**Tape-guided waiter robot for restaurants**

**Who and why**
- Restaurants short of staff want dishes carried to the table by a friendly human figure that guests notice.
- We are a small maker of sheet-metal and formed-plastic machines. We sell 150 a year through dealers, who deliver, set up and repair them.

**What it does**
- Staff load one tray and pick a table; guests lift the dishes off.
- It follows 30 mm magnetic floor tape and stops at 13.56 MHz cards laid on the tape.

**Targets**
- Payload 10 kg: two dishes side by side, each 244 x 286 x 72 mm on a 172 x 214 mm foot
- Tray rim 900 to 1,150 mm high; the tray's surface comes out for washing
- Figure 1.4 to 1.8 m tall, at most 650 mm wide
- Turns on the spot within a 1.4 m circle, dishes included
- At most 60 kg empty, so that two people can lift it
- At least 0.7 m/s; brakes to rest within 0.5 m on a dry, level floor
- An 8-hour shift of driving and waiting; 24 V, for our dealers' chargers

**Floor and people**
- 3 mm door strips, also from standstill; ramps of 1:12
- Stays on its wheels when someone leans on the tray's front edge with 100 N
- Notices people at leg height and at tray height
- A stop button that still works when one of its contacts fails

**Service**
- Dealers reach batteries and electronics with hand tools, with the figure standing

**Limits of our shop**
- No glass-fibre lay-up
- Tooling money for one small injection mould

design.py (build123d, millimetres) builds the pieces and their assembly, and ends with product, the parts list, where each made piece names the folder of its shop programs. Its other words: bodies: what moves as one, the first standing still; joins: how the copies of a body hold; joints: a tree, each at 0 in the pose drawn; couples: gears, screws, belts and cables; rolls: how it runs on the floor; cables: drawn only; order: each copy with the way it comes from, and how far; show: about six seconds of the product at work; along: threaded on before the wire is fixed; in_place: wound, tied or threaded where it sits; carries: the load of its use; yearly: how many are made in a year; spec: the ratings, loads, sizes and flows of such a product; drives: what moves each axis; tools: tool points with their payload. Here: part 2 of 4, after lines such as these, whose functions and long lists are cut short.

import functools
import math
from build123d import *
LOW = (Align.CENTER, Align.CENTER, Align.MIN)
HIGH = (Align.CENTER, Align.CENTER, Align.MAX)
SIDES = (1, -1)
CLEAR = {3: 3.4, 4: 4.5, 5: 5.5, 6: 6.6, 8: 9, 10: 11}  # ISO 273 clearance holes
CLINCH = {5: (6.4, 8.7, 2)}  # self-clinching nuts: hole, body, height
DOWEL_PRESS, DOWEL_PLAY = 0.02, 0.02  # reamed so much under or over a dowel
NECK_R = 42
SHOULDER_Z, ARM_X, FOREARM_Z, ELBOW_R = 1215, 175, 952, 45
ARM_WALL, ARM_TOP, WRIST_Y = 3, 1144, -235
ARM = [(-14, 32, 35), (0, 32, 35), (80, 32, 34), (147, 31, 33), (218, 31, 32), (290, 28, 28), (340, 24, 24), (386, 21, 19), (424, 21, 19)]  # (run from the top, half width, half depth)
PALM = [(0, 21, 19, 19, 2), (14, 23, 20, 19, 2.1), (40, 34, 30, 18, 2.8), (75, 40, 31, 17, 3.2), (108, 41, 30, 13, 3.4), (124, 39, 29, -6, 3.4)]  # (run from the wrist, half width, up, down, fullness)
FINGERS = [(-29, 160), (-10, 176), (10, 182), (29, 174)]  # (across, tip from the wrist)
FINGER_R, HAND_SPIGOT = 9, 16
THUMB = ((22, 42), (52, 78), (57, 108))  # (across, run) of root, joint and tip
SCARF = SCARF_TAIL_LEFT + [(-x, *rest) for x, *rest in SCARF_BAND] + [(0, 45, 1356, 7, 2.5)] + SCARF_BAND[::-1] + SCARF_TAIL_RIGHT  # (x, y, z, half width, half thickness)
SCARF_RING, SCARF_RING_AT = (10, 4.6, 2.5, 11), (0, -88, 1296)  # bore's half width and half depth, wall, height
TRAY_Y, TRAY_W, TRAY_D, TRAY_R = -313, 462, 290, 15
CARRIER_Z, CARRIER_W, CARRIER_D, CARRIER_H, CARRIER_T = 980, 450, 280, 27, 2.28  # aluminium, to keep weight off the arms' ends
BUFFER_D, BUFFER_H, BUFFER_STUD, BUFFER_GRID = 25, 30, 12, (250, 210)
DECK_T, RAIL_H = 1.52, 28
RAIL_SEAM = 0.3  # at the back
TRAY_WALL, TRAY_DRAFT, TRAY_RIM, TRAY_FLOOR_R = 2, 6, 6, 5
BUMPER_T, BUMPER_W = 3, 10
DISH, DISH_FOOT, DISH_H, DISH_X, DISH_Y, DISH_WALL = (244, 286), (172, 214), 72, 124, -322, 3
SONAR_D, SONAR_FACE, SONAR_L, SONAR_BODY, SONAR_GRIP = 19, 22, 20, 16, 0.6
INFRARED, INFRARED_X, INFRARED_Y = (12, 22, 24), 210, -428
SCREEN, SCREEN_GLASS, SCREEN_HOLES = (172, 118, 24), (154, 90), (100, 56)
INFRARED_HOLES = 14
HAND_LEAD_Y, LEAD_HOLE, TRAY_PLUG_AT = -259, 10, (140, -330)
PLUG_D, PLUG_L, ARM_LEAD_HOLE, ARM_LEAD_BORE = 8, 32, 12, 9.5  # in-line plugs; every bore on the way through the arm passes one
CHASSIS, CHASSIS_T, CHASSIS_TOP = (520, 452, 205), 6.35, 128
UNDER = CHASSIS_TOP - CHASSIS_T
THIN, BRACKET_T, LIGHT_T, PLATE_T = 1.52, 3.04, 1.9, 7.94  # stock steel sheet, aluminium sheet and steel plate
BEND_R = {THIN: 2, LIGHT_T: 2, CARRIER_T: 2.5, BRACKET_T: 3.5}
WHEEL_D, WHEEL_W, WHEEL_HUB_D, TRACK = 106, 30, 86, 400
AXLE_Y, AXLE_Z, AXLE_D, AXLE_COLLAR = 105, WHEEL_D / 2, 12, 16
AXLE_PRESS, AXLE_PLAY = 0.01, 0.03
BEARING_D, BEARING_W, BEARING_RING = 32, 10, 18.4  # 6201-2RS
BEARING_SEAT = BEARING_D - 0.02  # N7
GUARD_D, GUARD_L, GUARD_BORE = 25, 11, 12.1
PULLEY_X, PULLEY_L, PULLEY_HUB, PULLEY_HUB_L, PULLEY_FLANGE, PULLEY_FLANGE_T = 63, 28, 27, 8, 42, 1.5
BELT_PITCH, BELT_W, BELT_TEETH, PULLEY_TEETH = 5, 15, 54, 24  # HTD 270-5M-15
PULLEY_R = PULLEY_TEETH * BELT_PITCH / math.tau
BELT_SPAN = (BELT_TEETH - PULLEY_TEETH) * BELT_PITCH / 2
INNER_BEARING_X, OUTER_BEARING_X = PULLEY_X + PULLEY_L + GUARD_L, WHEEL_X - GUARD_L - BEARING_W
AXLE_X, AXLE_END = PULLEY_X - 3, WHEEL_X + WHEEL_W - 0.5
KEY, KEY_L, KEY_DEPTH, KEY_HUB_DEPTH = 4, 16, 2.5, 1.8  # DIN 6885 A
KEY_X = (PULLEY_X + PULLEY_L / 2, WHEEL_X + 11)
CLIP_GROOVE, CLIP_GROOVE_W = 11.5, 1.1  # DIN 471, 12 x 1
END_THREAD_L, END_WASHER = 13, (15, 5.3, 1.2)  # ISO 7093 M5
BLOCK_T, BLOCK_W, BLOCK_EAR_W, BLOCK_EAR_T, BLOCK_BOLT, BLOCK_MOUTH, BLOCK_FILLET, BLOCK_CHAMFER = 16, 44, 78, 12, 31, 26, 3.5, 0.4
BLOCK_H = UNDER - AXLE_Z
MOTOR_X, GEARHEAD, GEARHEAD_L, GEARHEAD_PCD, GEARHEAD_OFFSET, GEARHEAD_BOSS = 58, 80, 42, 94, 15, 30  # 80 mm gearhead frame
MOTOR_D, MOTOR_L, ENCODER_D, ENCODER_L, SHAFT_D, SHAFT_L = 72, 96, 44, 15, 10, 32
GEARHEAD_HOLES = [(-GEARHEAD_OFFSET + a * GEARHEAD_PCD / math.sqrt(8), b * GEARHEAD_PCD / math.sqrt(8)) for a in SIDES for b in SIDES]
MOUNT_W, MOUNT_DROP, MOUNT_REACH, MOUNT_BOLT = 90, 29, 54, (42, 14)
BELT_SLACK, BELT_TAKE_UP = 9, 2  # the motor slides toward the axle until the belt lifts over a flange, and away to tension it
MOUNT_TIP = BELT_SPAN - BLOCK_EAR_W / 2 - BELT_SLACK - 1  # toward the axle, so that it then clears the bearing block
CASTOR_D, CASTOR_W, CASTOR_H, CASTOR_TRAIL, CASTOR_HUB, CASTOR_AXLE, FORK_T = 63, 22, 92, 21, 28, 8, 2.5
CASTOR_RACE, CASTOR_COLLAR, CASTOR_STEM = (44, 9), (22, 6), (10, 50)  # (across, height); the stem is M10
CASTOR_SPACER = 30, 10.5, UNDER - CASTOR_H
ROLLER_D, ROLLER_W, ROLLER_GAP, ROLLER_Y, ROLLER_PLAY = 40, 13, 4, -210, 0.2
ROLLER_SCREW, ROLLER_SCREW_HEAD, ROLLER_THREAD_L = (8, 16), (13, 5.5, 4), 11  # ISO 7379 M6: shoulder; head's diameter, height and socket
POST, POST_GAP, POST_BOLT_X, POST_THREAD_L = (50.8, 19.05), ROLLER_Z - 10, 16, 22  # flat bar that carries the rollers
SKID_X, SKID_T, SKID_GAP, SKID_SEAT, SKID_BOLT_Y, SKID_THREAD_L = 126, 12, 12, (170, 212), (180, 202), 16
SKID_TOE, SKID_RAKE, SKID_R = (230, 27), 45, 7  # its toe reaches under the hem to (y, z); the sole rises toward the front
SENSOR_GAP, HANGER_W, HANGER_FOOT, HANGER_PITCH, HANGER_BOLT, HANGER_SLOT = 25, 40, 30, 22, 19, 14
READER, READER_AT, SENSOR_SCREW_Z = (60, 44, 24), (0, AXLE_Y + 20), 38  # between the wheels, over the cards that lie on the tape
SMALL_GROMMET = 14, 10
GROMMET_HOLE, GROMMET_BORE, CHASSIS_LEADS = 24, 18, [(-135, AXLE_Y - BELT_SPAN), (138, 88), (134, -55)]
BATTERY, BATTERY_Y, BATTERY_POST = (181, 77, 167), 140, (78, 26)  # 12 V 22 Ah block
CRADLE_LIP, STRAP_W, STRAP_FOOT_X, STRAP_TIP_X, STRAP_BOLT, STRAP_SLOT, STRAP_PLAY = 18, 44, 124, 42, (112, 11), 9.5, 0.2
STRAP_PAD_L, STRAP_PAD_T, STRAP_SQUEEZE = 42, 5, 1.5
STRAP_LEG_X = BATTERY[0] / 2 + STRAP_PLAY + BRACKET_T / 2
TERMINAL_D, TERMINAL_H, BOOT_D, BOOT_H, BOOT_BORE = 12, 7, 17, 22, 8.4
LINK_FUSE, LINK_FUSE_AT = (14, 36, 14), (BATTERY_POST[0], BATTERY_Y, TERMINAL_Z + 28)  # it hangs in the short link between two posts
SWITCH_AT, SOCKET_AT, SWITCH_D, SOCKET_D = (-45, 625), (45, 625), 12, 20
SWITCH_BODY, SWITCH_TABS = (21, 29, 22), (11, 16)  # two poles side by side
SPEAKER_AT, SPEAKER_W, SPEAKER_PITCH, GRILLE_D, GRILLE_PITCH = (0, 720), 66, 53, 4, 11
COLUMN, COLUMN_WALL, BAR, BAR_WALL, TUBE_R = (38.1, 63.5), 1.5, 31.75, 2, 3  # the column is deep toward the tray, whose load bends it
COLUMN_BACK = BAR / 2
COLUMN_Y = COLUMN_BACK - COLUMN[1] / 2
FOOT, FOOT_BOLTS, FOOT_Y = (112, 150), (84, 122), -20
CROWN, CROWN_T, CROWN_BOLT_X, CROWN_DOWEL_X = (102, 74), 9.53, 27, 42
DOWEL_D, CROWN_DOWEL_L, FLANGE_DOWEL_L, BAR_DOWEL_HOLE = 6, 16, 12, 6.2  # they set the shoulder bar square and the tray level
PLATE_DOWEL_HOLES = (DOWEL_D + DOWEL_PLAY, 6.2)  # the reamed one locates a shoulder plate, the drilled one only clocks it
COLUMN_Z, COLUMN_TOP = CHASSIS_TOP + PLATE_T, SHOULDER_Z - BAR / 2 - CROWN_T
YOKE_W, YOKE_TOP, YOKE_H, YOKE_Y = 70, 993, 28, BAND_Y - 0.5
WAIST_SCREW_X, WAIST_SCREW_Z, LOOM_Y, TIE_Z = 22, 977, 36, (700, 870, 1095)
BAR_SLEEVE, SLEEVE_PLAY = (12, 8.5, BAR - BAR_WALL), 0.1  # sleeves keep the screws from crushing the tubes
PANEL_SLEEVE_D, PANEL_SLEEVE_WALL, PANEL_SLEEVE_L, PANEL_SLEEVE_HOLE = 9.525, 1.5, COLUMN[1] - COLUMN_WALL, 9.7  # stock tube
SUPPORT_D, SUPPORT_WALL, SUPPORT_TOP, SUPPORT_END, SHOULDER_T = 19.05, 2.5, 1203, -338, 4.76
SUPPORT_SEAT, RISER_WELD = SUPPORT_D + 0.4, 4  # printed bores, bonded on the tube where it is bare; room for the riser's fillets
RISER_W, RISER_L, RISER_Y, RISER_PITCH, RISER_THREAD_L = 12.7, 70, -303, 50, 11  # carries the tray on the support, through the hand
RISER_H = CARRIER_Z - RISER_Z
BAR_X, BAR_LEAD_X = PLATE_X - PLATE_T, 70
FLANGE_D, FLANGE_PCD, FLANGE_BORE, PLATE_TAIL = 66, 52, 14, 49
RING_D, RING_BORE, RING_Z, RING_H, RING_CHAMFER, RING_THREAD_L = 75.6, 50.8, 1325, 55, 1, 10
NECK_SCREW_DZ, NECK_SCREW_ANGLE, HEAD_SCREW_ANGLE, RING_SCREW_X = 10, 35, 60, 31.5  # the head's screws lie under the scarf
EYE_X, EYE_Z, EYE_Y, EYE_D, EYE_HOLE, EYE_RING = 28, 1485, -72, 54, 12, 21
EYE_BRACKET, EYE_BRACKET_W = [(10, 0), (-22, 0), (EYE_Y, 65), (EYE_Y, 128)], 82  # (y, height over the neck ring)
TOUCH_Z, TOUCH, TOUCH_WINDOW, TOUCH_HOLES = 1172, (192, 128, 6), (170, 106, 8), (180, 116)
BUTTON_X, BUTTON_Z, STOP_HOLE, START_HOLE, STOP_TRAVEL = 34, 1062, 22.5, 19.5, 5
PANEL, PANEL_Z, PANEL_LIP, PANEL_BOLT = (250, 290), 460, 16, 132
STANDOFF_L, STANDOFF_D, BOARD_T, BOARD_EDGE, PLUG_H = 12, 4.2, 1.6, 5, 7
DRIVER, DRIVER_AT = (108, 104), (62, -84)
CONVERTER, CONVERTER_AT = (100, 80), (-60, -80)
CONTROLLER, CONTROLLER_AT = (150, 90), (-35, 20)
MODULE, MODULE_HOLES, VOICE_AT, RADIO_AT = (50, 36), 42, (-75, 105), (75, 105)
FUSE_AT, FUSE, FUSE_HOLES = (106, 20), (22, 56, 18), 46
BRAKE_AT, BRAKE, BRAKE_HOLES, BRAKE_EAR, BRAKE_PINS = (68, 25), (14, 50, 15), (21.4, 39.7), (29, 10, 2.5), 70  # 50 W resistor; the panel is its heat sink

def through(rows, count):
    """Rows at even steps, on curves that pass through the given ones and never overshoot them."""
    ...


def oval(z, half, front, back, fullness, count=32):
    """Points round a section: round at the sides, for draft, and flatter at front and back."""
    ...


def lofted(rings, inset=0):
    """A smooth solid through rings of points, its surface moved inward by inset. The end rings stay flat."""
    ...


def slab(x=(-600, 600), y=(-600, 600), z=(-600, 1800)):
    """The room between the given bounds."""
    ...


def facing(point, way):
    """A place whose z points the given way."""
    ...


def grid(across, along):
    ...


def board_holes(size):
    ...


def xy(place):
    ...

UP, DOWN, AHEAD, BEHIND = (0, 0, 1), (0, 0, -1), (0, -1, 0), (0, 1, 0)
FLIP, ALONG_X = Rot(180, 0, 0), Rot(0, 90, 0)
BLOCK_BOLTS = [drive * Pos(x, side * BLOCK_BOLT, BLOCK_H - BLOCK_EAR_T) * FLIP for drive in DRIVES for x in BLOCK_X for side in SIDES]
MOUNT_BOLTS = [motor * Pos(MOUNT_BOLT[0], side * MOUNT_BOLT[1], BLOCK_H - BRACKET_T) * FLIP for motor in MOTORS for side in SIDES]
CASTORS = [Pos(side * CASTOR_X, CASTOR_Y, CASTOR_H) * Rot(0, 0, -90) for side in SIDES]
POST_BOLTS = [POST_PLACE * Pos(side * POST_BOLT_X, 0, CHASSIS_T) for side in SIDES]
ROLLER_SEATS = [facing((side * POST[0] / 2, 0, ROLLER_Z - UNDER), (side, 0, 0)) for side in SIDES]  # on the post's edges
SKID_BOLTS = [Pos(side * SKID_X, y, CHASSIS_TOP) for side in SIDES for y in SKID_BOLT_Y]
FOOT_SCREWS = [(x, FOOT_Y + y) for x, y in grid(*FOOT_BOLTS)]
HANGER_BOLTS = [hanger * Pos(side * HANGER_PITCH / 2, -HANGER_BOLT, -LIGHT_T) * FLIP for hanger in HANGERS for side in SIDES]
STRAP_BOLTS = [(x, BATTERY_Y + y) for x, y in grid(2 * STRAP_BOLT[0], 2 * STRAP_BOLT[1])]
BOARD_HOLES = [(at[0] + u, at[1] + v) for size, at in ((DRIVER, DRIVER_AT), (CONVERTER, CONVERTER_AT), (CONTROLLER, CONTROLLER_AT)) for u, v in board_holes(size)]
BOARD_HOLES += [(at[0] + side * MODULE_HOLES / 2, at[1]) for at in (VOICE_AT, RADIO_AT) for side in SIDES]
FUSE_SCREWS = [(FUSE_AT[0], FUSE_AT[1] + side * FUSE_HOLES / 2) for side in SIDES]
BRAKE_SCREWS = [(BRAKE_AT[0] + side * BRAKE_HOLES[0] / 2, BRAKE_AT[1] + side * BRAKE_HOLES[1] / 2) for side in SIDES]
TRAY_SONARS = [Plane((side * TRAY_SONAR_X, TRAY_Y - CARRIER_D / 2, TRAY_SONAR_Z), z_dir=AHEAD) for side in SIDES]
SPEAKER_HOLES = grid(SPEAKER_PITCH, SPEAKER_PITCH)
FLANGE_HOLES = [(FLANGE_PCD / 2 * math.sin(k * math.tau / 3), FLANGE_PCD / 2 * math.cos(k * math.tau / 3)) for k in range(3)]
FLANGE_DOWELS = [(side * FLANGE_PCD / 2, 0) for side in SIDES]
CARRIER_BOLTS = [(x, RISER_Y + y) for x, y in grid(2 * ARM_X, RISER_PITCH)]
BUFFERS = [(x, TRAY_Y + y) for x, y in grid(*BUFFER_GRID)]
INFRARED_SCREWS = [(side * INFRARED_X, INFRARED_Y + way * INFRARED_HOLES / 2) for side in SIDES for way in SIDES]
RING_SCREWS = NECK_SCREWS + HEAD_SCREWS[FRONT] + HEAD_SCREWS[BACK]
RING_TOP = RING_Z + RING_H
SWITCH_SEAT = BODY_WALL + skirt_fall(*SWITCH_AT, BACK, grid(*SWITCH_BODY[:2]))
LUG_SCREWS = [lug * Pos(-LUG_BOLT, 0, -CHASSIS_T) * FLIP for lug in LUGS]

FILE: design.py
def make_left_hand():
    """Palm up; the origin lies on the support's axis at the wrist."""
    top = CARRIER_Z - FOREARM_Z
    rings = [[Vector(p.X, -p.Z, p.Y) for p in oval(run, half, down, up, fullness, 24)] for run, half, up, down, fullness in through(PALM, 14)]
    with BuildPart() as hand:
        add(lofted(rings))
        for across, tip in FINGERS:
            with BuildSketch(Plane.XY.offset(top - FINGER_R - 0.5)):
                with Locations((across, -(tip + PALM[-2][0]) / 2)):
                    SlotOverall(tip - PALM[-2][0], 2 * FINGER_R, rotation=90)
                split(bisect_by=Plane.YZ.offset(across))
            revolve(axis=Axis((across, 0, top - FINGER_R - 0.5), (0, 1, 0)))
        for (a, b), radius in zip(zip(THUMB, THUMB[1:]), (FINGER_R + 2, FINGER_R)):
            start, end = (Vector(x, -run, top - FINGER_R - 4) for x, run in (a, b))
            with BuildSketch(Plane((start + end) / 2, end - start, UP)):
                SlotCenterToCenter((end - start).length, 2 * radius)
                split(bisect_by=Plane.XZ)
            revolve(axis=Axis(start, end - start))
        add(slab(z=(-50, top)), mode=Mode.INTERSECT)
        with BuildSketch(Plane.XZ):  # spigot in the wrist
            Ellipse(ARM[-1][1] - ARM_WALL - 0.25, ARM[-1][2] - ARM_WALL - 0.25)
        extrude(amount=-HAND_SPIGOT)
        with BuildSketch(Plane.XZ.offset(-HAND_SPIGOT)):
            Circle(SUPPORT_SEAT / 2)
        extrude(amount=HAND_SPIGOT + WRIST_Y - SUPPORT_END + RISER_WELD, mode=Mode.SUBTRACT)
        with Locations((0, RISER_Y - RISER_L / 2 - RISER_WELD - WRIST_Y)):  # slot for the riser with its welds, and for the lead
            Box(RISER_W + 2 * RISER_WELD, 200, top, align=(Align.CENTER, Align.MIN, Align.MIN), mode=Mode.SUBTRACT)
    return hand.part


def make_right_hand():
    with BuildPart() as hand:
        add(mirror(make_left_hand(), Plane.YZ, mode=Mode.PRIVATE))
    return hand.part


# ======== Sheet metal

def folded(points, thickness):
    """The section of bent sheet whose middle runs through the points."""
    with BuildSketch() as section:
        with BuildLine():
            FilletPolyline(*points, radius=BEND_R[thickness] + thickness / 2)
        trace(line_width=thickness)
    return section.sketch


def chassis_taps():
    """(place, thread) of the chassis's tapped holes."""
    return [(xy(p), 6) for p in BLOCK_BOLTS + MOUNT_BOLTS] + [(xy(p), 5) for p in HANGER_BOLTS] + [(at, 5) for at in STRAP_BOLTS]


def make_chassis():
    with BuildPart() as chassis:
        with BuildSketch():
            RectangleRounded(*CHASSIS)
            holes = chassis_taps() + [(at, CLEAR[8]) for at in FOOT_SCREWS] + [(at, GROMMET_HOLE) for at in CHASSIS_LEADS]
            holes += [(xy(p), CLEAR[d]) for d, places in ((10, CASTORS), (8, POST_BOLTS), (6, SKID_BOLTS + LUG_SCREWS)) for p in places]
            for at, d in holes:
                with Locations(at):
                    Circle(d / 2, mode=Mode.SUBTRACT)
        extrude(amount=CHASSIS_T)
    return chassis.part


def make_motor_bracket():
    """The origin lies where the motor's shaft leaves the gearhead."""
    t = BRACKET_T
    with BuildPart() as bracket:
        with BuildSketch(Plane.XZ):
            add(folded([(t / 2, -MOUNT_DROP), (t / 2, BLOCK_H - t / 2), (MOUNT_REACH, BLOCK_H - t / 2)], t))
        extrude(amount=MOUNT_W / 2, both=True)
        with BuildSketch(Plane.XY.offset(BLOCK_H)):
            Polygon((18, MOUNT_W / 2), (34, MOUNT_TIP), (MOUNT_REACH, MOUNT_TIP), (MOUNT_REACH, MOUNT_W / 2), align=None)  # room for the bearing block
            with Locations(*[(MOUNT_BOLT[0], side * MOUNT_BOLT[1] + (BELT_TAKE_UP - BELT_SLACK) / 2) for side in SIDES]):  # slots to fit and tension the belt
                SlotCenterToCenter(BELT_SLACK + BELT_TAKE_UP, CLEAR[6], rotation=90)
        extrude(amount=-t, mode=Mode.SUBTRACT)
        with BuildSketch(Plane(ALONG_X)):
            Circle(GEARHEAD_BOSS / 2 + 0.2)
            with Locations(*GEARHEAD_HOLES):
                Circle(CLEAR[5] / 2)
        extrude(amount=t, mode=Mode.SUBTRACT)
    return bracket.part


def make_sensor_hanger():
    t = LIGHT_T
    with BuildPart() as hanger:
        with BuildSketch(Plane.YZ):
            add(folded([(-HANGER_FOOT, -t / 2), (t / 2, -t / 2), (t / 2, SENSOR_GAP - UNDER)], t))
        extrude(amount=HANGER_W / 2, both=True)
        with Locations(*[(side * HANGER_PITCH / 2, -HANGER_BOLT) for side in SIDES]):
            Hole(CLEAR[5] / 2, 2 * t)
        with BuildSketch(Plane.XZ):
            with Locations(*[(side * HANGER_PITCH / 2, SENSOR_SCREW_Z - UNDER) for side in SIDES]):  # slots to set the gap over the tape
                SlotOverall(HANGER_SLOT, CLEAR[4], rotation=90)
        extrude(amount=-t, mode=Mode.SUBTRACT)
    return hanger.part


def make_battery_cradle():
    t, half = THIN, BATTERY[1] + 3
    with BuildPart() as cradle:
        with BuildSketch(Plane.YZ):
            add(folded([(-half, CRADLE_LIP), (-half, t / 2), (half, t / 2), (half, CRADLE_LIP)], t))
        extrude(amount=BATTERY[0] / 2, both=True)
        with BuildSketch():
            RectangleRounded(2 * STRAP_FOOT_X, STRAP_W, 4)
        extrude(amount=t)
        with BuildSketch():
            with Locations(*[(x, y - BATTERY_Y) for x, y in STRAP_BOLTS]):
                Circle(CLEAR[5] / 2)
        extrude(amount=t, mode=Mode.SUBTRACT)
    return cradle.part


def make_battery_strap():
    t, top = BRACKET_T, BATTERY[2] + STRAP_PAD_T - STRAP_SQUEEZE + BRACKET_T / 2
    with BuildPart() as strap:
        with BuildSketch(Plane.XZ):
            add(folded([(STRAP_TIP_X, top), (STRAP_LEG_X, top), (STRAP_LEG_X, t / 2), (STRAP_FOOT_X, t / 2)], t))
        extrude(amount=STRAP_W / 2, both=True)
        with BuildSketch():
            with Locations(*[(STRAP_BOLT[0], side * STRAP_BOLT[1]) for side in SIDES]):  # slots to set it against the batteries' ends
                SlotOverall(STRAP_SLOT, CLEAR[5])
        extrude(amount=t, mode=Mode.SUBTRACT)
    return strap.part


def make_strap_pad():
    with BuildPart() as pad:
        with BuildSketch():
            RectangleRounded(STRAP_PAD_L, STRAP_W - 2, 3)
        extrude(amount=STRAP_PAD_T)
    return pad.part


def make_panel():
    t, (width, height) = LIGHT_T, PANEL
    with BuildPart() as panel:
        with BuildSketch(Plane.XZ):
            add(folded([(-width / 2, -PANEL_LIP), (-width / 2, t / 2), (width / 2, t / 2), (width / 2, -PANEL_LIP)], t))
        extrude(amount=height / 2, both=True)
        with BuildSketch():
            with Locations(*BOARD_HOLES):
                Circle(STANDOFF_D / 2)
            with Locations(*FUSE_SCREWS, *BRAKE_SCREWS):
                Circle(CLEAR[3] / 2)
            with Locations((0, PANEL_BOLT), (0, -PANEL_BOLT)):
                Circle(CLEAR[5] / 2)
        extrude(amount=t, mode=Mode.SUBTRACT)
    return panel.part


def make_eye_bracket():
    t = LIGHT_T
    with BuildPart() as bracket:
        with BuildSketch(Plane.YZ):
            add(folded([(y, z + t / 2) for y, z in EYE_BRACKET], t))
        extrude(amount=EYE_BRACKET_W / 2, both=True)
        with Locations((RING_SCREW_X, 0, t), (-RING_SCREW_X, 0, t)):
            Hole(CLEAR[4] / 2, t)
        with BuildSketch(Plane.XZ.offset(-EYE_Y)):
            with Locations((EYE_X, EYE_Z - RING_TOP), (-EYE_X, EYE_Z - RING_TOP)):
                Circle(6)  # for the board's plug
                with Locations((0, EYE_HOLE), (0, -EYE_HOLE)):
                    Circle(STANDOFF_D / 2)
        extrude(amount=t, both=True, mode=Mode.SUBTRACT)
    return bracket.part


# ======== Frame

def box_tube(width, depth, wall):
    with BuildSketch() as section:
        RectangleRounded(width, depth, TUBE_R)
        RectangleRounded(width - 2 * wall, depth - 2 * wall, TUBE_R - wall, mode=Mode.SUBTRACT)
    return section.sketch


def make_column():
    with BuildPart() as column:
        extrude(box_tube(*COLUMN, COLUMN_WALL), amount=COLUMN_TOP - COLUMN_Z)
        with BuildSketch(Plane.XZ):
            with Locations(*[(0, PANEL_Z - COLUMN_Z + side * PANEL_BOLT) for side in SIDES]):
                Circle(CLEAR[5] / 2)
        extrude(amount=COLUMN[1], both=True, mode=Mode.SUBTRACT)
        with Locations(*[facing((0, 0, PANEL_Z - COLUMN_Z + side * PANEL_BOLT), AHEAD) for side in SIDES]):
            Cylinder(PANEL_SLEEVE_HOLE / 2, COLUMN[1], align=LOW, mode=Mode.SUBTRACT)
    return column.part


def make_column_foot():
    with BuildPart() as foot:
        with BuildSketch():
            RectangleRounded(*FOOT, 8)
            with Locations(*grid(*FOOT_BOLTS)):
                Circle(CLEAR[8] / 2, mode=Mode.SUBTRACT)
        extrude(amount=PLATE_T)
    return foot.part


def make_column_head():
    with BuildPart() as head:
        with BuildSketch():
            with Locations((0, COLUMN_Y)):
                RectangleRounded(*CROWN, 6)
            with Locations((CROWN_BOLT_X, 0), (-CROWN_BOLT_X, 0)):
                Circle(8 / 2, mode=Mode.SUBTRACT)  # M8
            with Locations((CROWN_DOWEL_X, 0), (-CROWN_DOWEL_X, 0)):
                Circle((DOWEL_D - DOWEL_PRESS) / 2, mode=Mode.SUBTRACT)
        extrude(amount=CROWN_T)
    return head.part


def make_waist_bracket():
    t, y = BRACKET_T, YOKE_Y - BRACKET_T / 2
    with BuildPart() as bracket:
        with BuildSketch(Plane.YZ):
            add(folded([(-y, -YOKE_H), (-y, -t / 2), (y, -t / 2), (y, -YOKE_H)], t))
        extrude(amount=YOKE_W / 2, both=True)
        with BuildSketch():
            with Locations((0, COLUMN_Y)):
                RectangleRounded(COLUMN[0] + 0.3, COLUMN[1] + 0.3, TUBE_R - 0.5)
            with Locations((0, LOOM_Y)):
                Circle(GROMMET_HOLE / 2)
        extrude(amount=-t, mode=Mode.SUBTRACT)
        with BuildSketch(Plane.XZ):
            with Locations(*[(side * WAIST_SCREW_X, WAIST_SCREW_Z - YOKE_TOP) for side in SIDES]):
                Circle(CLINCH[5][0] / 2)
        extrude(amount=YOKE_Y, both=True, mode=Mode.SUBTRACT)
    return bracket.part


def make_shoulder_bar():
    with BuildPart() as bar:
        with BuildSketch(Plane.YZ):
            add(box_tube(BAR, BAR, BAR_WALL))
        extrude(amount=BAR_X, both=True)
        with Locations((CROWN_BOLT_X, 0), (-CROWN_BOLT_X, 0)):
            Cylinder(CLEAR[8] / 2, 2 * BAR, mode=Mode.SUBTRACT)
            Cylinder((BAR_SLEEVE[0] + SLEEVE_PLAY) / 2, BAR, align=LOW, mode=Mode.SUBTRACT)
        with Locations((CROWN_DOWEL_X, 0), (-CROWN_DOWEL_X, 0)):
            Cylinder(BAR_DOWEL_HOLE / 2, BAR, align=HIGH, mode=Mode.SUBTRACT)
        with Locations(facing((BAR_LEAD_X, 0, 0), BEHIND)):
            Cylinder(SMALL_GROMMET[0] / 2, BAR, align=LOW, mode=Mode.SUBTRACT)
    return bar.part


def make_shoulder_flange():
    with BuildPart() as flange:
        with BuildSketch():
            Circle(FLANGE_D / 2)
            Circle(FLANGE_BORE / 2, mode=Mode.SUBTRACT)
            with Locations(*FLANGE_HOLES):
                Circle(6 / 2, mode=Mode.SUBTRACT)  # M6
            with Locations(*FLANGE_DOWELS):
                Circle((DOWEL_D - DOWEL_PRESS) / 2, mode=Mode.SUBTRACT)
        extrude(amount=-PLATE_T)
    return flange.part


def make_shoulder_plate():
    with BuildPart() as plate:
        with BuildSketch():
            Circle(FLANGE_D / 2 + 3)
            with Locations((0, -PLATE_TAIL / 2)):
                RectangleRounded(SUPPORT_D + 13, PLATE_TAIL, 4)
            Circle(FLANGE_BORE / 2, mode=Mode.SUBTRACT)
            with Locations(*FLANGE_HOLES):
                Circle(CLEAR[6] / 2, mode=Mode.SUBTRACT)
            for at, d in zip(FLANGE_DOWELS, PLATE_DOWEL_HOLES):
                with Locations(at):
                    Circle(d / 2, mode=Mode.SUBTRACT)
        extrude(amount=SHOULDER_T)
    return plate.part


def make_arm_support():
    with BuildPart() as support:
        with BuildLine(Plane.YZ):
            FilletPolyline((0, SUPPORT_TOP), (0, FOREARM_Z), (SUPPORT_END, FOREARM_Z), radius=ELBOW_R)
        with BuildSketch(Plane.XY.offset(SUPPORT_TOP)):
            Circle(SUPPORT_D / 2)
            Circle(SUPPORT_D / 2 - SUPPORT_WALL, mode=Mode.SUBTRACT)
        sweep()
        with Locations((0, HAND_LEAD_Y, FOREARM_Z)):
            Cylinder(ARM_LEAD_HOLE / 2, SUPPORT_D, align=LOW, mode=Mode.SUBTRACT)
    return support.part


def make_tray_riser():
    with BuildPart() as riser:
        Box(RISER_W, RISER_L, RISER_H, align=LOW)
        with Locations(*[(0, side * RISER_PITCH / 2, RISER_H) for side in SIDES]):
            Hole(6 / 2, RISER_THREAD_L)  # M6
            Hole(5 / 2, RISER_THREAD_L + 2)
    return riser.part


def make_neck_ring():
    with BuildPart() as ring:
        Cylinder(RING_D / 2, RING_H, align=LOW)
        chamfer(ring.edges().filter_by(GeomType.CIRCLE), RING_CHAMFER)
        Cylinder(RING_BORE / 2, RING_H, align=LOW, mode=Mode.SUBTRACT)
        with Locations(*[Pos(0, 0, -RING_Z) * place for place in RING_SCREWS]):
            Cylinder(4 / 2, NECK_R - RING_BORE / 2 + 2, align=HIGH, mode=Mode.SUBTRACT)  # M4
        with Locations((RING_SCREW_X, 0, RING_H), (-RING_SCREW_X, 0, RING_H)):
            Hole(4 / 2, RING_THREAD_L)  # M4
            Hole(3.3 / 2, RING_THREAD_L + 2)
    return ring.part


# ======== Turned, milled and cut pieces of the running gear

def revolved(profile):
    """A turned body about z from (radius, z) points."""
    with BuildPart() as turned:
        with BuildSketch(Plane.XZ):
            Polygon(*profile, align=None)
        revolve(axis=Axis.Z)
    return turned.part


def axle_profile():
    """(radius, z) from the pulley's end to the wheel's."""
    loose, seat, collar, length = (AXLE_D - AXLE_PLAY) / 2, (AXLE_D + AXLE_PRESS) / 2, AXLE_COLLAR / 2, AXLE_END - AXLE_X
    inner, outer = INNER_BEARING_X - AXLE_X, OUTER_BEARING_X - AXLE_X
    return [(loose - 0.5, 0), (loose, 0.5), (loose, inner - 1), (seat, inner), (seat, inner + BEARING_W), (collar, inner + BEARING_W), (collar, outer), (seat, outer),
            (seat, outer + BEARING_W), (loose, outer + BEARING_W + 1), (loose, length - 0.5), (loose - 0.5, length)]


def make_axle():
    length = AXLE_END - AXLE_X
    with BuildPart() as axle:
        add(revolved([(0, 0), *axle_profile(), (0, length)]))
        with BuildSketch(Plane.XY.offset(PULLEY_X - AXLE_X)):  # groove for the retaining ring
            Circle(AXLE_D)
            Circle(CLIP_GROOVE / 2, mode=Mode.SUBTRACT)
        extrude(amount=-CLIP_GROOVE_W, mode=Mode.SUBTRACT)
        with BuildSketch(Plane.YZ.offset(AXLE_D / 2 - KEY_DEPTH)):
            with Locations(*[(0, x - AXLE_X) for x in KEY_X]):
                SlotOverall(KEY_L, KEY, rotation=90)
        extrude(amount=KEY, mode=Mode.SUBTRACT)
        with Locations((0, 0, length)):
            Hole(5 / 2, END_THREAD_L)  # M5
            Hole(4.2 / 2, END_THREAD_L + 3)
    return axle.part


def guard_profile():
    return [(AXLE_COLLAR / 2, 0), (AXLE_COLLAR / 2, 1), (GUARD_D / 2 - 0.5, 1), (GUARD_D / 2, 1.5), (GUARD_D / 2, GUARD_L - 0.5), (GUARD_D / 2 - 0.5, GUARD_L)]


def make_hair_guard():  # spacer that fills the bearing block's mouth; its nose bears on the inner ring only
    with BuildPart() as guard:
        add(revolved([(0, 0), *guard_profile(), (0, GUARD_L)]))
        Hole(GUARD_BORE / 2)
    return guard.part


def block_outline():
    with BuildSketch() as outline:
        Circle(BLOCK_W / 2)
        Rectangle(BLOCK_W, BLOCK_H, align=(Align.CENTER, Align.MIN))
        with Locations((0, BLOCK_H)):
            Rectangle(BLOCK_EAR_W, BLOCK_EAR_T, align=(Align.CENTER, Align.MAX))
        fillet(outline.vertices().filter_by(lambda v: abs(v.Y - BLOCK_H + BLOCK_EAR_T) < 0.01 and abs(v.X) < BLOCK_W / 2 + 1), BLOCK_FILLET)
    return outline.sketch


def make_bearing_block():
    with BuildPart() as block:
        extrude(block_outline(), amount=-BLOCK_T)
        Hole(BLOCK_MOUTH / 2)
        Cylinder(BEARING_SEAT / 2, BEARING_W, align=HIGH, mode=Mode.SUBTRACT)
        chamfer(block.edges().filter_by(GeomType.CIRCLE).group_by(Axis.Z)[-1].filter_by(lambda e: abs(e.radius - BEARING_SEAT / 2) < 0.01), BLOCK_CHAMFER)
        with Locations(*[facing((side * BLOCK_BOLT, BLOCK_H, -BLOCK_T / 2), BEHIND) for side in SIDES]):
            Hole(CLEAR[6] / 2, BLOCK_EAR_T + 1)
    return block.part


def spacer_profile(d, length):
    return [(d / 2 - 0.3, 0), (d / 2, 0.3), (d / 2, length - 0.3), (d / 2 - 0.3, length)]


def turned_spacer(d, bore, length):
    with BuildPart() as spacer:
        add(revolved([(0, 0), *spacer_profile(d, length), (0, length)]))
        Hole(bore / 2)
    return spacer.part


def make_panel_sleeve():
    return sleeve(PANEL_SLEEVE_D, PANEL_SLEEVE_D - 2 * PANEL_SLEEVE_WALL, PANEL_SLEEVE_L)


def make_bar_sleeve():
    return turned_spacer(*BAR_SLEEVE)


def make_castor_spacer():
    return turned_spacer(*CASTOR_SPACER)


def make_roller_post():
    """It hangs from z = 0, the chassis's underside."""
    with BuildPart() as post:
        Box(*POST, UNDER - POST_GAP, align=HIGH)
        with Locations((POST_BOLT_X, 0), (-POST_BOLT_X, 0)):
            Hole(8 / 2, POST_THREAD_L)  # M8
            Hole(6.8 / 2, POST_THREAD_L + 4)
        with Locations(*ROLLER_SEATS):
            Hole(6 / 2, ROLLER_THREAD_L + 2)  # M6
            Hole(5 / 2, ROLLER_THREAD_L + 5)
    return post.part


def make_skid():
    """The origin lies on the floor, abreast of the robot's centre."""
    (front, back), (toe, instep) = SKID_SEAT, SKID_TOE
    knee = SKID_GAP + (back - front) * math.tan(math.radians(SKID_RAKE))
    with BuildPart() as skid:
        with BuildSketch(Plane.YZ) as side:
            Polygon((front, UNDER), (front, knee), (back, SKID_GAP), (toe, SKID_GAP), (toe, instep), (back, instep), (back, UNDER), align=None)
            fillet(side.vertices().sort_by(Axis.Y)[:-2], SKID_R)
        extrude(amount=SKID_T / 2, both=True)
        with Locations(*[(0, y, UNDER) for y in SKID_BOLT_Y]):
            Hole(6 / 2, SKID_THREAD_L)  # M6
            Hole(5 / 2, SKID_THREAD_L + 3)
    return skid.part


def sleeve(outside, bore, length):
    with BuildPart() as ring:
        Cylinder(outside / 2, length, align=LOW)
        Hole(bore / 2)
    return ring.part


# ======== Tray unit

def make_carrier():
    t, bend = CARRIER_T, CARRIER_T + BEND_R[CARRIER_T]
    x, y = CARRIER_W / 2, CARRIER_D / 2
    with BuildPart() as carrier:
        for plane, half, other, reach in ((Plane.YZ, y, x, x), (Plane.XZ, x, y, y - t - 0.25)):
            with BuildSketch(plane):
                add(folded([(t / 2 - half, CARRIER_H), (t / 2 - half, t / 2), (half - t / 2, t / 2), (half - t / 2, CARRIER_H)], t))
            extrude(amount=other - bend - 1, both=True)
            with BuildSketch(plane):  # the rails run on to close the corners
                with Locations(*[(side * (half - t / 2), CARRIER_H) for side in SIDES]):
                    Rectangle(t, CARRIER_H - bend - 1.5, align=(Align.CENTER, Align.MAX))
            extrude(amount=reach, both=True)
        holes = [(at, CLEAR[6] + 1) for at in CARRIER_BOLTS] + [(at, CLEAR[6]) for at in BUFFERS] + [(at, CLEAR[3]) for at in INFRARED_SCREWS]
        with BuildSketch():
            for (u, v), d in holes + [((side * INFRARED_X, INFRARED_Y), 5) for side in SIDES] + [((ARM_X, HAND_LEAD_Y), ARM_LEAD_HOLE)]:
                with Locations((u, v - TRAY_Y)):
                    Circle(d / 2)
        extrude(amount=t, mode=Mode.SUBTRACT)
        with Locations(*[Pos(0, -TRAY_Y, -CARRIER_Z) * plane.location for plane in TRAY_SONARS]):
            Hole(SONAR_D / 2, 2 * t)
    return carrier.part


def make_tray_deck():
    with BuildPart() as deck:
        with BuildSketch():
            RectangleRounded(TRAY_W, TRAY_D, TRAY_R)
            with Locations(*grid(*BUFFER_GRID)):
                Circle(6 / 2, mode=Mode.SUBTRACT)  # for flush M6 studs
        extrude(amount=DECK_T)
    return deck.part


def make_tray_rail():
    with BuildPart() as rail:
        with BuildSketch():
            RectangleRounded(TRAY_W, TRAY_D, TRAY_R)
            RectangleRounded(TRAY_W - 2 * DECK_T, TRAY_D - 2 * DECK_T, TRAY_R - DECK_T, mode=Mode.SUBTRACT)
            with Locations((0, TRAY_D / 2)):
                Rectangle(RAIL_SEAM, 10, mode=Mode.SUBTRACT)
        extrude(amount=RAIL_H)
    return rail.part


def make_tray_bumper():
    with BuildPart() as bumper:
        with BuildSketch():
            RectangleRounded(TRAY_W + 2, TRAY_D + 2, TRAY_R + 1)
            RectangleRounded(TRAY_W + 2 - 2 * BUMPER_W, TRAY_D + 2 - 2 * BUMPER_W, TRAY_R + 1 - BUMPER_W, mode=Mode.SUBTRACT)
        extrude(amount=-BUMPER_T)
    return bumper.part

def tray_body(inset):
    """The tray's well as a solid that hangs from z = 0, the top of its rim."""
    rim = TRAY_RIM - TRAY_WALL + inset
    with BuildPart() as well:
        with BuildSketch():
            RectangleRounded(TRAY_W + 2 - 2 * rim, TRAY_D + 2 - 2 * rim, TRAY_R + 2 - rim)
        extrude(amount=inset - RAIL_H - TRAY_WALL, taper=TRAY_DRAFT)
        fillet(well.edges().group_by(Axis.Z)[0], TRAY_FLOOR_R + TRAY_WALL - inset)
    return well.part


def make_tray():
    with BuildPart() as tray:
        with BuildSketch():
            RectangleRounded(TRAY_W + 2, TRAY_D + 2, TRAY_R + 1)
        extrude(amount=-TRAY_WALL)
        add(tray_body(0))
        add(tray_body(TRAY_WALL), mode=Mode.SUBTRACT)
    return tray.part


# ======== Circuit boards, bare

def bare_board(size):
    with BuildPart() as board:
        with BuildSketch():
            Rectangle(*size)
            with Locations(*board_holes(size)):
                Circle(3.2 / 2, mode=Mode.SUBTRACT)
        extrude(amount=BOARD_T)
    return board.part


def make_driver_board():
    return bare_board(DRIVER)


def make_converter_board():
    return bare_board(CONVERTER)


def make_controller_board():
    return bare_board(CONTROLLER)


def make_eye_board():
    with BuildPart() as board:
        with BuildSketch():
            Circle(EYE_D / 2)
            with Locations((0, EYE_HOLE), (0, -EYE_HOLE)):
                Circle(3.2 / 2, mode=Mode.SUBTRACT)
        extrude(amount=BOARD_T)
    return board.part


# ======== Standard parts

HEADS = {"ISO4762": {3: (5.5, 3, 2.5), 5: (8.5, 5, 4), 6: (10, 6, 5), 8: (13, 8, 6)},  # diameter, height, socket
         "ISO7380": {3: (5.7, 1.65, 2), 4: (7.6, 2.2, 2.5), 5: (9.5, 2.75, 3), 6: (10.5, 3.3, 4), 8: (14, 4.4, 5)}}
NUTS = {3: (5.5, 2.4, 4), 5: (8, 4.7, 6.2), 6: (10, 5.2, 7), 8: (13, 6.8, 9.2), 10: (16, 8.4, 11.4)}  # across flats, height, height with a nylon insert
WASHER_T = 1.6
BAR_BOLT = 8, 40, 13, 8.1, 18  # DIN 6921: thread, length, across flats, height, flange


@functools.cache
def screw(standard, d, length):
    across, height, socket = HEADS[standard][d]
    with BuildPart() as part:
        with BuildSketch(Plane.XZ):
            with BuildLine():
                rim = height * (0.9 if standard == "ISO4762" else 0.15)
                crown = across * (0.45 if standard == "ISO4762" else 0.31)
                Polyline((crown, height), (0, height), (0, -length), (0.4 * d, -length), (d / 2, 0.1 * d - length), (d / 2, 0), (across / 2, 0), (across / 2, rim))
                RadiusArc((across / 2, rim), (crown, height), -0.6 * across)
            make_face()
        revolve(axis=Axis.Z)
        with BuildSketch(Plane.XY.offset(height)):
            RegularPolygon(socket / 2, 6, major_radius=False)
        extrude(amount=-0.55 * height, mode=Mode.SUBTRACT)
    return part.part


def cap_screw(d, length):
    return screw("ISO4762", d, length)


def button_screw(d, length):
    return screw("ISO7380", d, length)


def hexagon_nut(d, flats, height, insert=0):
    with BuildPart() as part:
        with BuildSketch():
            RegularPolygon(flats / 2, 6, major_radius=False)
        extrude(amount=height)
        if insert:
            Cylinder(0.46 * flats, insert, align=LOW)
        Hole(d / 2)
    return part.part


@functools.cache
def nut(d):
    return hexagon_nut(d, *NUTS[d])


def bearing_ring(outside, bore):
    with BuildPart() as ring:
        add(sleeve(outside, bore, BEARING_W))
        chamfer(ring.edges().filter_by(GeomType.CIRCLE), 0.3)
    return ring.part


@functools.cache
def clinch_nut(d):
    hole, across, height = CLINCH[d]
    return revolved([(d / 2, -0.9), (hole / 2, -0.9), (hole / 2, 0), (across / 2, 0), (across / 2, height), (d / 2, height)])


def make_insert(d, length=4):
    return revolved([(d / 2, 0), (d / 2, -length), (d / 2 + 0.5, -length), (d / 2 + 0.5, 0)])


def make_stud():
    return revolved([(0, 0), (3, 0), (3, 7.4), (2.4, 8), (0, 8)])


def make_set_screw():
    with BuildPart() as part:
        Cylinder(2.5, 6, align=HIGH)
        with BuildSketch():
            RegularPolygon(1.25, 6, major_radius=False)
        extrude(amount=-2.5, mode=Mode.SUBTRACT)
    return part.part


def make_key():
    with BuildPart() as key:
        with BuildSketch():
            SlotOverall(KEY_L, KEY)
        extrude(amount=KEY)
    return key.part


def make_retaining_ring():
    with BuildPart() as ring:
        with BuildSketch():
            with Locations((0, 0.4)):
                Circle(CLIP_GROOVE / 2 + 1.4)
            with Locations((0, -6.4)):
                RectangleRounded(10, 5, 1)
            Circle(CLIP_GROOVE / 2, mode=Mode.SUBTRACT)
            Rectangle(3.3, 12, align=(Align.CENTER, Align.MAX), mode=Mode.SUBTRACT)
            with Locations((3.3, -7), (-3.3, -7)):
                Circle(0.85, mode=Mode.SUBTRACT)
        extrude(amount=-1)
    return ring.part


def dowel(d, length):
    with BuildPart() as pin:
        Cylinder(d / 2, length, align=LOW)
        chamfer(pin.edges().filter_by(GeomType.CIRCLE), d / 10)
    return pin.part


def make_roller_screw():
    """Its shoulder stands on z = 0."""
    (d, length), (across, height, socket) = ROLLER_SCREW, ROLLER_SCREW_HEAD
    with BuildPart() as part:
        add(revolved([(0, -ROLLER_THREAD_L), (2.4, -ROLLER_THREAD_L), (3, 0.6 - ROLLER_THREAD_L), (3, -2.6), (2.3, -2.6), (2.3, 0), (d / 2, 0), (d / 2, length),
                      (across / 2, length), (across / 2, length + height - 0.5), (across / 2 - 0.5, length + height), (0, length + height)]))
        with BuildSketch(Plane.XY.offset(length + height)):
            RegularPolygon(socket / 2, 6, major_radius=False)
        extrude(amount=-0.6 * height, mode=Mode.SUBTRACT)
    return part.part


def make_flange_bolt():
    d, length, flats, height, flange = BAR_BOLT
    with BuildPart() as bolt:
        add(revolved([(0, -length), (0.4 * d, -length), (d / 2, 1.25 - length), (d / 2, 0), (flange / 2, 0), (flange / 2, 1.2), (flats / 2, 2.3), (0, 2.3)]))
        with BuildSketch():
            RegularPolygon(flats / 2, 6, major_radius=False)
        extrude(amount=height)
    return bolt.part


def grommet(panel, hole_d=GROMMET_HOLE, bore_d=GROMMET_BORE):
    bore, hole = bore_d / 2, hole_d / 2
    return revolved([(bore, -2), (hole + 0.3, -2), (hole + 1.2, 0), (hole, 0), (hole, panel), (hole + 2, panel), (hole + 2, panel + 2), (bore, panel + 2)])


def rubber_sleeve(hole_d, bore_d, length):
    r, bore = hole_d / 2 + 0.3, bore_d / 2
    return revolved([(bore, -length), (r - 1, -length), (r, 2 - length), (r, 0), (r + 2, 0), (r + 2, 1.5), (bore, 1.5)])


def make_cable_tie():
    front, back = COLUMN_BACK - COLUMN[1], LOOM_Y + 9
    with BuildPart() as tie:
        with BuildSketch():
            for grow, mode in ((1, Mode.ADD), (0, Mode.SUBTRACT)):
                with BuildSketch(mode=mode):
                    with Locations((0, (back + front) / 2)):
                        RectangleRounded(COLUMN[0] + 2 * grow, back - front + 2 * grow, TUBE_R + grow)
            with Locations((COLUMN[0] / 2 + 3, 0)):
                Rectangle(5, 6)
        extrude(amount=4.8)
    return tie.part


# ======== Bought units

def keyed_bore(d):
    with BuildSketch() as bore:
        Circle(d / 2)
        Rectangle(d / 2 + KEY_HUB_DEPTH, KEY, align=(Align.MIN, Align.CENTER))
    return bore.sketch


def make_wheel_hub():
    r, rim = AXLE_D, WHEEL_HUB_D / 2
    with BuildPart() as hub:
        add(revolved([(0, 0), (r + 2, 0), (r + 4, 10), (rim - 6, 10), (rim - 4, 0), (rim, 0), (rim, WHEEL_W), (rim - 4, WHEEL_W), (rim - 6, WHEEL_W - 10),
                      (r + 4, WHEEL_W - 10), (r + 2, WHEEL_W), (0, WHEEL_W)]))
        extrude(keyed_bore(AXLE_D), amount=WHEEL_W, mode=Mode.SUBTRACT)
    return hub.part


def make_tyre():
    with BuildPart() as tyre:
        Cylinder(WHEEL_D / 2, WHEEL_W, align=LOW)
        fillet(tyre.edges().filter_by(GeomType.CIRCLE), 4)
        Hole(WHEEL_HUB_D / 2)
    return tyre.part


def gearhead_square():
    with BuildSketch() as square:
        with Locations((-GEARHEAD_OFFSET, 0)):
            RectangleRounded(GEARHEAD, GEARHEAD, 6)
    return square.sketch


def make_gearhead():
    with BuildPart() as gearhead:
        extrude(gearhead_square(), amount=-GEARHEAD_L)
        Cylinder(GEARHEAD_BOSS / 2, 4, align=LOW)
        with Locations(*GEARHEAD_HOLES):
            Hole(5 / 2, 12)
        Cylinder(SHAFT_D / 2 + 0.05, 40, mode=Mode.SUBTRACT)
    return gearhead.part


def make_motor():
    with BuildPart() as motor:
        with BuildSketch(Plane.XY.offset(-GEARHEAD_L)):
            add(gearhead_square())
        extrude(amount=-9)
        with Locations((-GEARHEAD_OFFSET, 0, -GEARHEAD_L)):
            Cylinder(MOTOR_D / 2, MOTOR_L, align=HIGH)
            fillet(motor.edges().group_by(Axis.Z)[0], 3)
            Cylinder(ENCODER_D / 2, MOTOR_L + ENCODER_L, align=HIGH)  # the encoder's cap
    return motor.part


def make_motor_shaft():
    with BuildPart() as shaft:
        add(revolved([(0, -19.9), (SHAFT_D / 2, -19.9), (SHAFT_D / 2, SHAFT_L - 0.5), (SHAFT_D / 2 - 0.5, SHAFT_L), (0, SHAFT_L)]))
        with BuildSketch(Plane.YZ):
            with Locations((0, SHAFT_L - 13)):
                SlotOverall(24, KEY, rotation=90)
        extrude(amount=SHAFT_D / 2 + KEY - KEY_DEPTH)
    return shaft.part


def pulley(bore):
    tips = PULLEY_R - 0.572
    with BuildSketch() as groove:
        Polygon((0.3, 1.63), (-2.16, 1.52), (-2.16, -1.52), (0.3, -1.63), align=None)
        fillet(groove.vertices().sort_by(Axis.X)[:2], 1.48)
    with BuildPart() as part:
        with BuildSketch(Plane.XY.offset(PULLEY_HUB_L)):
            Circle(tips)
            with PolarLocations(tips, PULLEY_TEETH):
                add(groove.sketch, mode=Mode.SUBTRACT)
        extrude(amount=PULLEY_L - PULLEY_HUB_L)
        with Locations((0, 0, PULLEY_HUB_L), (0, 0, PULLEY_L - PULLEY_FLANGE_T)):
            Cylinder(PULLEY_FLANGE / 2, PULLEY_FLANGE_T, align=LOW)
        Cylinder(PULLEY_HUB / 2, PULLEY_HUB_L, align=LOW)
        extrude(keyed_bore(bore), amount=PULLEY_L, mode=Mode.SUBTRACT)
        with Locations(facing((0, 0, PULLEY_HUB_L / 2), AHEAD)):
            Cylinder(5 / 2, PULLEY_HUB, align=LOW, mode=Mode.SUBTRACT)  # for the set screw
    return part.part


def make_belt():
    """Round pulleys at the origin and at x = BELT_SPAN; its width is centred on z = 0."""
    def spot(run, out):
        half, radius = BELT_SPAN + math.pi * PULLEY_R, PULLEY_R + out
        far, run = divmod(run % (2 * half), half)
        turn = max(run - BELT_SPAN, 0) / PULLEY_R
        x, y = min(run, BELT_SPAN) + radius * math.sin(turn), radius * math.cos(turn)
        return (BELT_SPAN - x, -y) if far else (x, y)

    flank = [(0.58, -2.45), (1.05, -2.1), (1.4, -1.5), (1.55, -0.53)]
    tooth = [(-u, out) for u, out in flank[::-1]] + flank
    with BuildPart() as belt:
        with BuildSketch():
            with Locations((BELT_SPAN / 2, 0)):
                SlotCenterToCenter(BELT_SPAN, 2 * PULLEY_R + 2.3)
            Polygon(*[spot(k * BELT_PITCH + u, out) for k in range(BELT_TEETH) for u, out in tooth][::-1], align=None, mode=Mode.SUBTRACT)
        extrude(amount=BELT_W / 2, both=True)
    return belt.part


def make_castor_stem():
    """With its hexagon collar, upper race and king pin; the collar's top lies on z = 0."""
    (d, length), (flats, collar), (race, race_h), pin = CASTOR_STEM, CASTOR_COLLAR, CASTOR_RACE, CASTOR_AXLE / 2 + 1
    floor, seam = collar + race_h + FORK_T + 0.2, collar + 0.47 * race_h
    with BuildPart() as stem:
        with BuildSketch():
            RegularPolygon(flats / 2, 6, major_radius=False)
        extrude(amount=-collar)
        add(revolved([(0, -collar), (0, -floor - 2), (pin, -floor - 2), (pin + 2.5, -floor), (pin, -floor), (pin, -seam), (0.46 * race, -seam), (0.36 * race, -collar)]))
        add(revolved([(0, 0), (d / 2, 0), (d / 2, length - 1), (d / 2 - 1, length), (0, length)]))
    return stem.part


def make_castor_fork():
    (race, race_h), t, axle, trail = CASTOR_RACE, FORK_T, CASTOR_AXLE, CASTOR_TRAIL
    top, centre = -CASTOR_COLLAR[1] - race_h, CASTOR_D / 2 - CASTOR_H
    with BuildPart() as fork:
        with BuildSketch(Plane.YZ):
            with Locations((0, top - CASTOR_H)):
                RectangleRounded(CASTOR_HUB + 2 * t, 2 * CASTOR_H, 2.5 * t)
                RectangleRounded(CASTOR_HUB, 2 * CASTOR_H - 2 * t, 1.5 * t, mode=Mode.SUBTRACT)
        extrude(amount=2 * CASTOR_D, both=True)
        with BuildSketch(Plane.XZ):
            Polygon((race / 2, top), (-race / 2, top), (-trail - 1.2 * axle, centre), (-trail, centre), (-trail + axle, centre - 0.8 * axle), (race / 2, top - race_h), align=None)
            with Locations((-trail, centre)):
                Circle(1.3 * axle)
        extrude(amount=CASTOR_D, both=True, mode=Mode.INTERSECT)
        with Locations((0, 0, top)):
            Cone(race / 2, 0.46 * race, 0.5 * race_h, align=LOW)  # lower race
            Cylinder(axle / 2 + 1.1, 3 * race_h, mode=Mode.SUBTRACT)
        with Locations(facing((-trail, 0, centre), BEHIND)):
            Cylinder(axle / 2, CASTOR_HUB + 2 * t + 1.4 * axle)
        for side in SIDES:
            with BuildSketch(Plane((-trail, side * (CASTOR_HUB / 2 + t), centre), (1, 0, 0), (0, side, 0))):
                RegularPolygon(0.8 * axle, 6, major_radius=False)
            extrude(amount=0.6 * axle)
    return fork.part


def small_wheel(place, d, w, hub, axle):
    with BuildPart() as wheel:
        with Locations(place):
            Cylinder(d / 2, w)
            fillet(wheel.edges().filter_by(GeomType.CIRCLE), 0.16 * w)
            with Locations((0, 0, w / 2), (0, 0, -w / 2)):
                Cylinder(0.33 * d, 0.6 * w, mode=Mode.SUBTRACT)
            Cylinder(0.9 * axle + 2, hub)
            Cylinder(axle / 2 + 0.1, 2 * hub, mode=Mode.SUBTRACT)
    return wheel.part


def make_castor_wheel():
    return small_wheel(facing((-CASTOR_TRAIL, 0, CASTOR_D / 2 - CASTOR_H), BEHIND), CASTOR_D, CASTOR_W, CASTOR_HUB - 0.4, CASTOR_AXLE)


def make_roller():
    return small_wheel(Pos(0, 0, ROLLER_SCREW[1] / 2), ROLLER_D, ROLLER_W, ROLLER_SCREW[1] - ROLLER_PLAY, ROLLER_SCREW[0])


def floor_sensor(size, hangers):
    """A potted box that hangs before y = 0, with tapped holes for its hangers."""
    with BuildPart() as box:
        Box(*size, align=(Align.CENTER, Align.MAX, Align.MIN))
        fillet(box.edges().filter_by(Axis.Z), 2)
        with Locations(*[facing(at, BEHIND) for at in sensor_taps(hangers)]):
            Hole(4 / 2, 9)
    return box.part


def sensor_taps(hangers):
    return [(x + side * HANGER_PITCH / 2, 0, SENSOR_SCREW_Z - SENSOR_GAP) for x in hangers for side in SIDES]


def make_battery():
    with BuildPart() as battery:
        Box(*BATTERY, align=LOW)
        fillet(battery.edges().filter_by(Axis.Z), 4)
        with Locations(*[(side * BATTERY_POST[0], BATTERY_POST[1] + 2, BATTERY[2]) for side in SIDES]):
            Box(27, 25, 20, mode=Mode.SUBTRACT)
            with Locations((0, -2, -10)):
                Cylinder(TERMINAL_D / 2, TERMINAL_H, align=LOW)  # M5 terminal
    return battery.part


def make_terminal_boot():
    grip, r, bore = TERMINAL_D / 2 - 0.2, BOOT_D / 2, BOOT_BORE / 2
    return revolved([(grip, -TERMINAL_H), (r, -TERMINAL_H), (r, 5), (bore + 1, BOOT_H - TERMINAL_H), (bore, BOOT_H - TERMINAL_H), (bore, 3), (grip, 1)])


def make_link_fuse():
    with BuildPart() as holder:
        Box(*LINK_FUSE)
        Box(LINK_FUSE[0], LINK_FUSE[1] - 12, 2 * LINK_FUSE[2], align=LOW)  # the cap over the blade fuse
        fillet(holder.edges().filter_by(Axis.Y), 2)
    return holder.part


def make_sonar():
    r, body_r = SONAR_FACE / 2, SONAR_BODY / 2
    return revolved([(0, -SONAR_L), (body_r - 1, -SONAR_L), (body_r, 1 - SONAR_L), (body_r, 0), (r, 0), (r, 1.5), (r - 2, 3.5), (7.5, 3.5), (7.5, 3), (0, 3)])


def make_sonar_collar():
    r = (SONAR_D + SONAR_GRIP) / 2
    return revolved([(SONAR_BODY / 2, -10), (r - 1, -10), (r, -7), (r, 0), (SONAR_BODY / 2, 0)])


def make_infrared_switch():
    with BuildPart() as switch:
        Box(*INFRARED, align=HIGH)
        fillet(switch.edges().filter_by(Axis.Z), 1.5)
        with Locations((0, INFRARED_HOLES / 2), (0, -INFRARED_HOLES / 2)):
            Hole(3 / 2, 7)
        with Locations(*[facing((0, -INFRARED[1] / 2, z - INFRARED[2]), AHEAD) for z in (5, 13)]):
            Hole(3, 0.5)  # lenses
    return switch.part


def make_screen_bezel():
    with BuildPart() as bezel:
        Box(*SCREEN, align=LOW)
        fillet(bezel.edges().filter_by(Axis.Z), 3)
        chamfer(bezel.edges().group_by(Axis.Z)[-1], 1)
        with Locations((0, 0, SCREEN[2])):
            Box(*SCREEN_GLASS, 3, align=HIGH, mode=Mode.SUBTRACT)
        with Locations(*grid(*SCREEN_HOLES)):
            Cylinder(3 / 2, 8, align=LOW, mode=Mode.SUBTRACT)
    return bezel.part


def make_screen_glass():
    with BuildPart() as glass:
        Box(*SCREEN_GLASS, 2, align=LOW)
    return glass.part


def make_touch_case():
    with BuildPart() as case:
        with BuildSketch():
            RectangleRounded(*TOUCH[:2], 5)
            with Locations(*grid(*TOUCH_HOLES)):
                Circle(CLEAR[3] / 2, mode=Mode.SUBTRACT)
        extrude(amount=TOUCH[2])
        with BuildSketch():
            RectangleRounded(TOUCH_WINDOW[0] - 2, TOUCH_WINDOW[1] - 2, TOUCH_WINDOW[2])
        extrude(amount=-22)
        with Locations((0, 0, TOUCH[2])):
            Box(*SCREEN_GLASS, 3, align=HIGH, mode=Mode.SUBTRACT)
    return case.part


def make_inline_plug():
    r, end = PLUG_D / 2, PLUG_L / 2
    return revolved([(0, -end), (r - 1.5, -end), (r, 6 - end), (r, -0.3), (r - 0.5, 0), (r, 0.3), (r, end - 6), (r - 1.5, end), (0, end)])


def make_stop_body():
    return revolved([(0, -13), (11, -13), (11, 0), (14.75, 0), (14.75, 10), (13.5, 11), (9.1, 11), (9.1, 4), (0, 4)])


def make_stop_head():
    with BuildPart() as head:
        with Locations((0, 0, 20)):
            Cylinder(20, 19, align=LOW)
        fillet(head.edges().group_by(Axis.Z)[-1], 9)
        with Locations((0, 0, 4 + STOP_TRAVEL)):
            Cylinder(9, 16 - STOP_TRAVEL, align=LOW)
    return head.part


def make_stop_contacts():
    with BuildPart() as contacts:
        with Locations((0, 0, -13)):
            Box(29.5, 29.5, 6, align=HIGH)
        with Locations((5, 0, -19), (-5, 0, -19)):
            Box(9.7, 38, 28, align=HIGH)
    return contacts.part


def make_start_button():
    return revolved([(0, -34), (8, -34), (8, -16), (9.5, -16), (9.5, 0), (11, 0), (11, 1), (10, 2), (8.5, 2), (8.5, 1.5), (7.25, 1.5), (7.25, 2.3), (0, 2.3)])


def make_main_switch():
    """The origin lies on the bush, where its nut bears on the panel's front."""
    with BuildPart() as switch:
        with Locations((0, 0, -SWITCH_SEAT)):
            Box(*SWITCH_BODY, align=HIGH)
            Cylinder(SWITCH_D / 2, 11, align=LOW)
        with Locations(Pos(0, 0, 4) * Rot(-10, 0, 0)):
            Cone(1.8, 2.5, 19, align=LOW)
    return switch.part


def make_charge_socket():
    with BuildPart() as socket:
        add(revolved([(0, -18), (SOCKET_D / 2, -18), (SOCKET_D / 2, 0), (12, 0), (12, 2), (9.5, 2), (9.5, 8), (8, 8), (8, -2), (7, -2), (7, 7), (0, 7)]))
        with Locations((0, 0, 7)):
            with PolarLocations(4.5, 3):  # the live contacts lie sunk in the insulator
                Hole(1.3, 10)
    return socket.part


def make_speaker():
    with BuildPart() as speaker:
        with BuildSketch():
            RectangleRounded(SPEAKER_W, SPEAKER_W, 7)
            with Locations(*SPEAKER_HOLES):
                Circle(CLEAR[3] / 2, mode=Mode.SUBTRACT)
        extrude(amount=-2)
        add(revolved([(0, -2), (0, -35), (22.5, -35), (22.5, -21), (25, -21), (29, -2)]))  # basket and magnet
        add(revolved([(0, 1), (0, -12), (9, -15), (26, -2), (27, 1)]), mode=Mode.SUBTRACT)  # cone
    return speaker.part


def make_module():
    with BuildPart() as module:
        Box(*MODULE, BOARD_T, align=LOW)
        Box(MODULE[0] - 20, MODULE[1] - 12, BOARD_T + 5, align=LOW)
        with Locations((MODULE_HOLES / 2, 0), (-MODULE_HOLES / 2, 0)):
            Hole(3.2 / 2)
    return module.part


def make_fuse_holder():
    with BuildPart() as holder:
        Box(*FUSE[:2], 3, align=LOW)
        Box(FUSE[0], FUSE_HOLES - 10, FUSE[2], align=LOW)
        Box(5, 19, FUSE[2] + 8, align=LOW)  # the blade fuse
        with Locations((0, FUSE_HOLES / 2), (0, -FUSE_HOLES / 2)):
            Hole(CLEAR[3] / 2)
    return holder.part


def make_brake_resistor():
    (width, length, height), (span, ear, ear_t) = BRAKE, BRAKE_EAR
    with BuildPart() as resistor:
        with BuildSketch(Plane.XZ):
            Rectangle(width, height, align=(Align.CENTER, Align.MIN))
            with Locations(*[(x * width / 4, height) for x in (-1, 0, 1)]):
                Rectangle(1.5, 4, mode=Mode.SUBTRACT)  # between its fins
        extrude(amount=length / 2, both=True)
        with BuildSketch():
            for side in SIDES:
                with Locations((side * span / 4, side * (length - ear) / 2)):
                    Rectangle(span / 2, ear)
                with Locations((side * BRAKE_HOLES[0] / 2, side * BRAKE_HOLES[1] / 2)):
                    Circle(3.2 / 2, mode=Mode.SUBTRACT)
        extrude(amount=ear_t)
        with Locations((0, 0, height / 2)):
            Box(4, BRAKE_PINS, 1)  # solder tags
    return resistor.part


def make_buffer_foot():
    return revolved([(0, -BUFFER_STUD), (2.4, -BUFFER_STUD), (3, 0.6 - BUFFER_STUD), (3, 0), (BUFFER_D / 2, 0), (BUFFER_D / 2, 2), (0, 2)])


def make_buffer_rubber():
    return revolved([(0, 2), (BUFFER_D / 2, 2), (BUFFER_D / 2, BUFFER_H - 2), (4.7, BUFFER_H - 2), (4.7, BUFFER_H - 9), (0, BUFFER_H - 9)])


def make_buffer_top():
    return revolved([(0, BUFFER_H - 9), (4.7, BUFFER_H - 9), (4.7, BUFFER_H - 2), (BUFFER_D / 2, BUFFER_H - 2), (BUFFER_D / 2, BUFFER_H), (3, BUFFER_H), (3, BUFFER_H - 8), (0, BUFFER_H - 8)])


def make_dish():
    mouth = (DISH[0] - 22, DISH[1] - 22)
    with BuildPart() as dish:
        with BuildSketch(Plane.XY.offset(DISH_H)):
            RectangleRounded(*DISH, 18)
        extrude(amount=-DISH_WALL)
        for wall, mode in ((0, Mode.ADD), (DISH_WALL, Mode.SUBTRACT)):
            for z, flare in ((wall, 0), (10, 0.22), (38, 0.55), (41, 0.68), (DISH_H, 1)):  # a rounded foot, and a step that it stacks on
                with BuildSketch(Plane.XY.offset(z)):
                    RectangleRounded(*(a + (b - a) * flare - 2 * wall for a, b in zip(DISH_FOOT, mouth)), 24 - wall)
            loft(ruled=True, mode=mode)
    return dish.part


def make_scarf():
    """One band from tip to tip: up the chest, through the ring, round the neck and down again."""
    rows, rings = through(SCARF, 72), []
    for before, (x, y, z, half_width, half_thick), after in zip([rows[0], *rows], rows, [*rows[1:], rows[-1]]):
        along = (Vector(after[:3]) - Vector(before[:3])).normalized()
        round_neck = min(max((z - SCARF_RING_AT[2]) / 50, 0), 1)
        across = along.cross(Vector(x * round_neck, y, 0)).normalized()
        outward = across.cross(along)
        rings.append([Vector(x, y, z) + across * half_width * math.cos(a) + outward * half_thick * math.sin(a) for a in (k * math.tau / 10 for k in range(10))])
    with BuildPart() as scarf:
        add(lofted(rings))
    return scarf.part
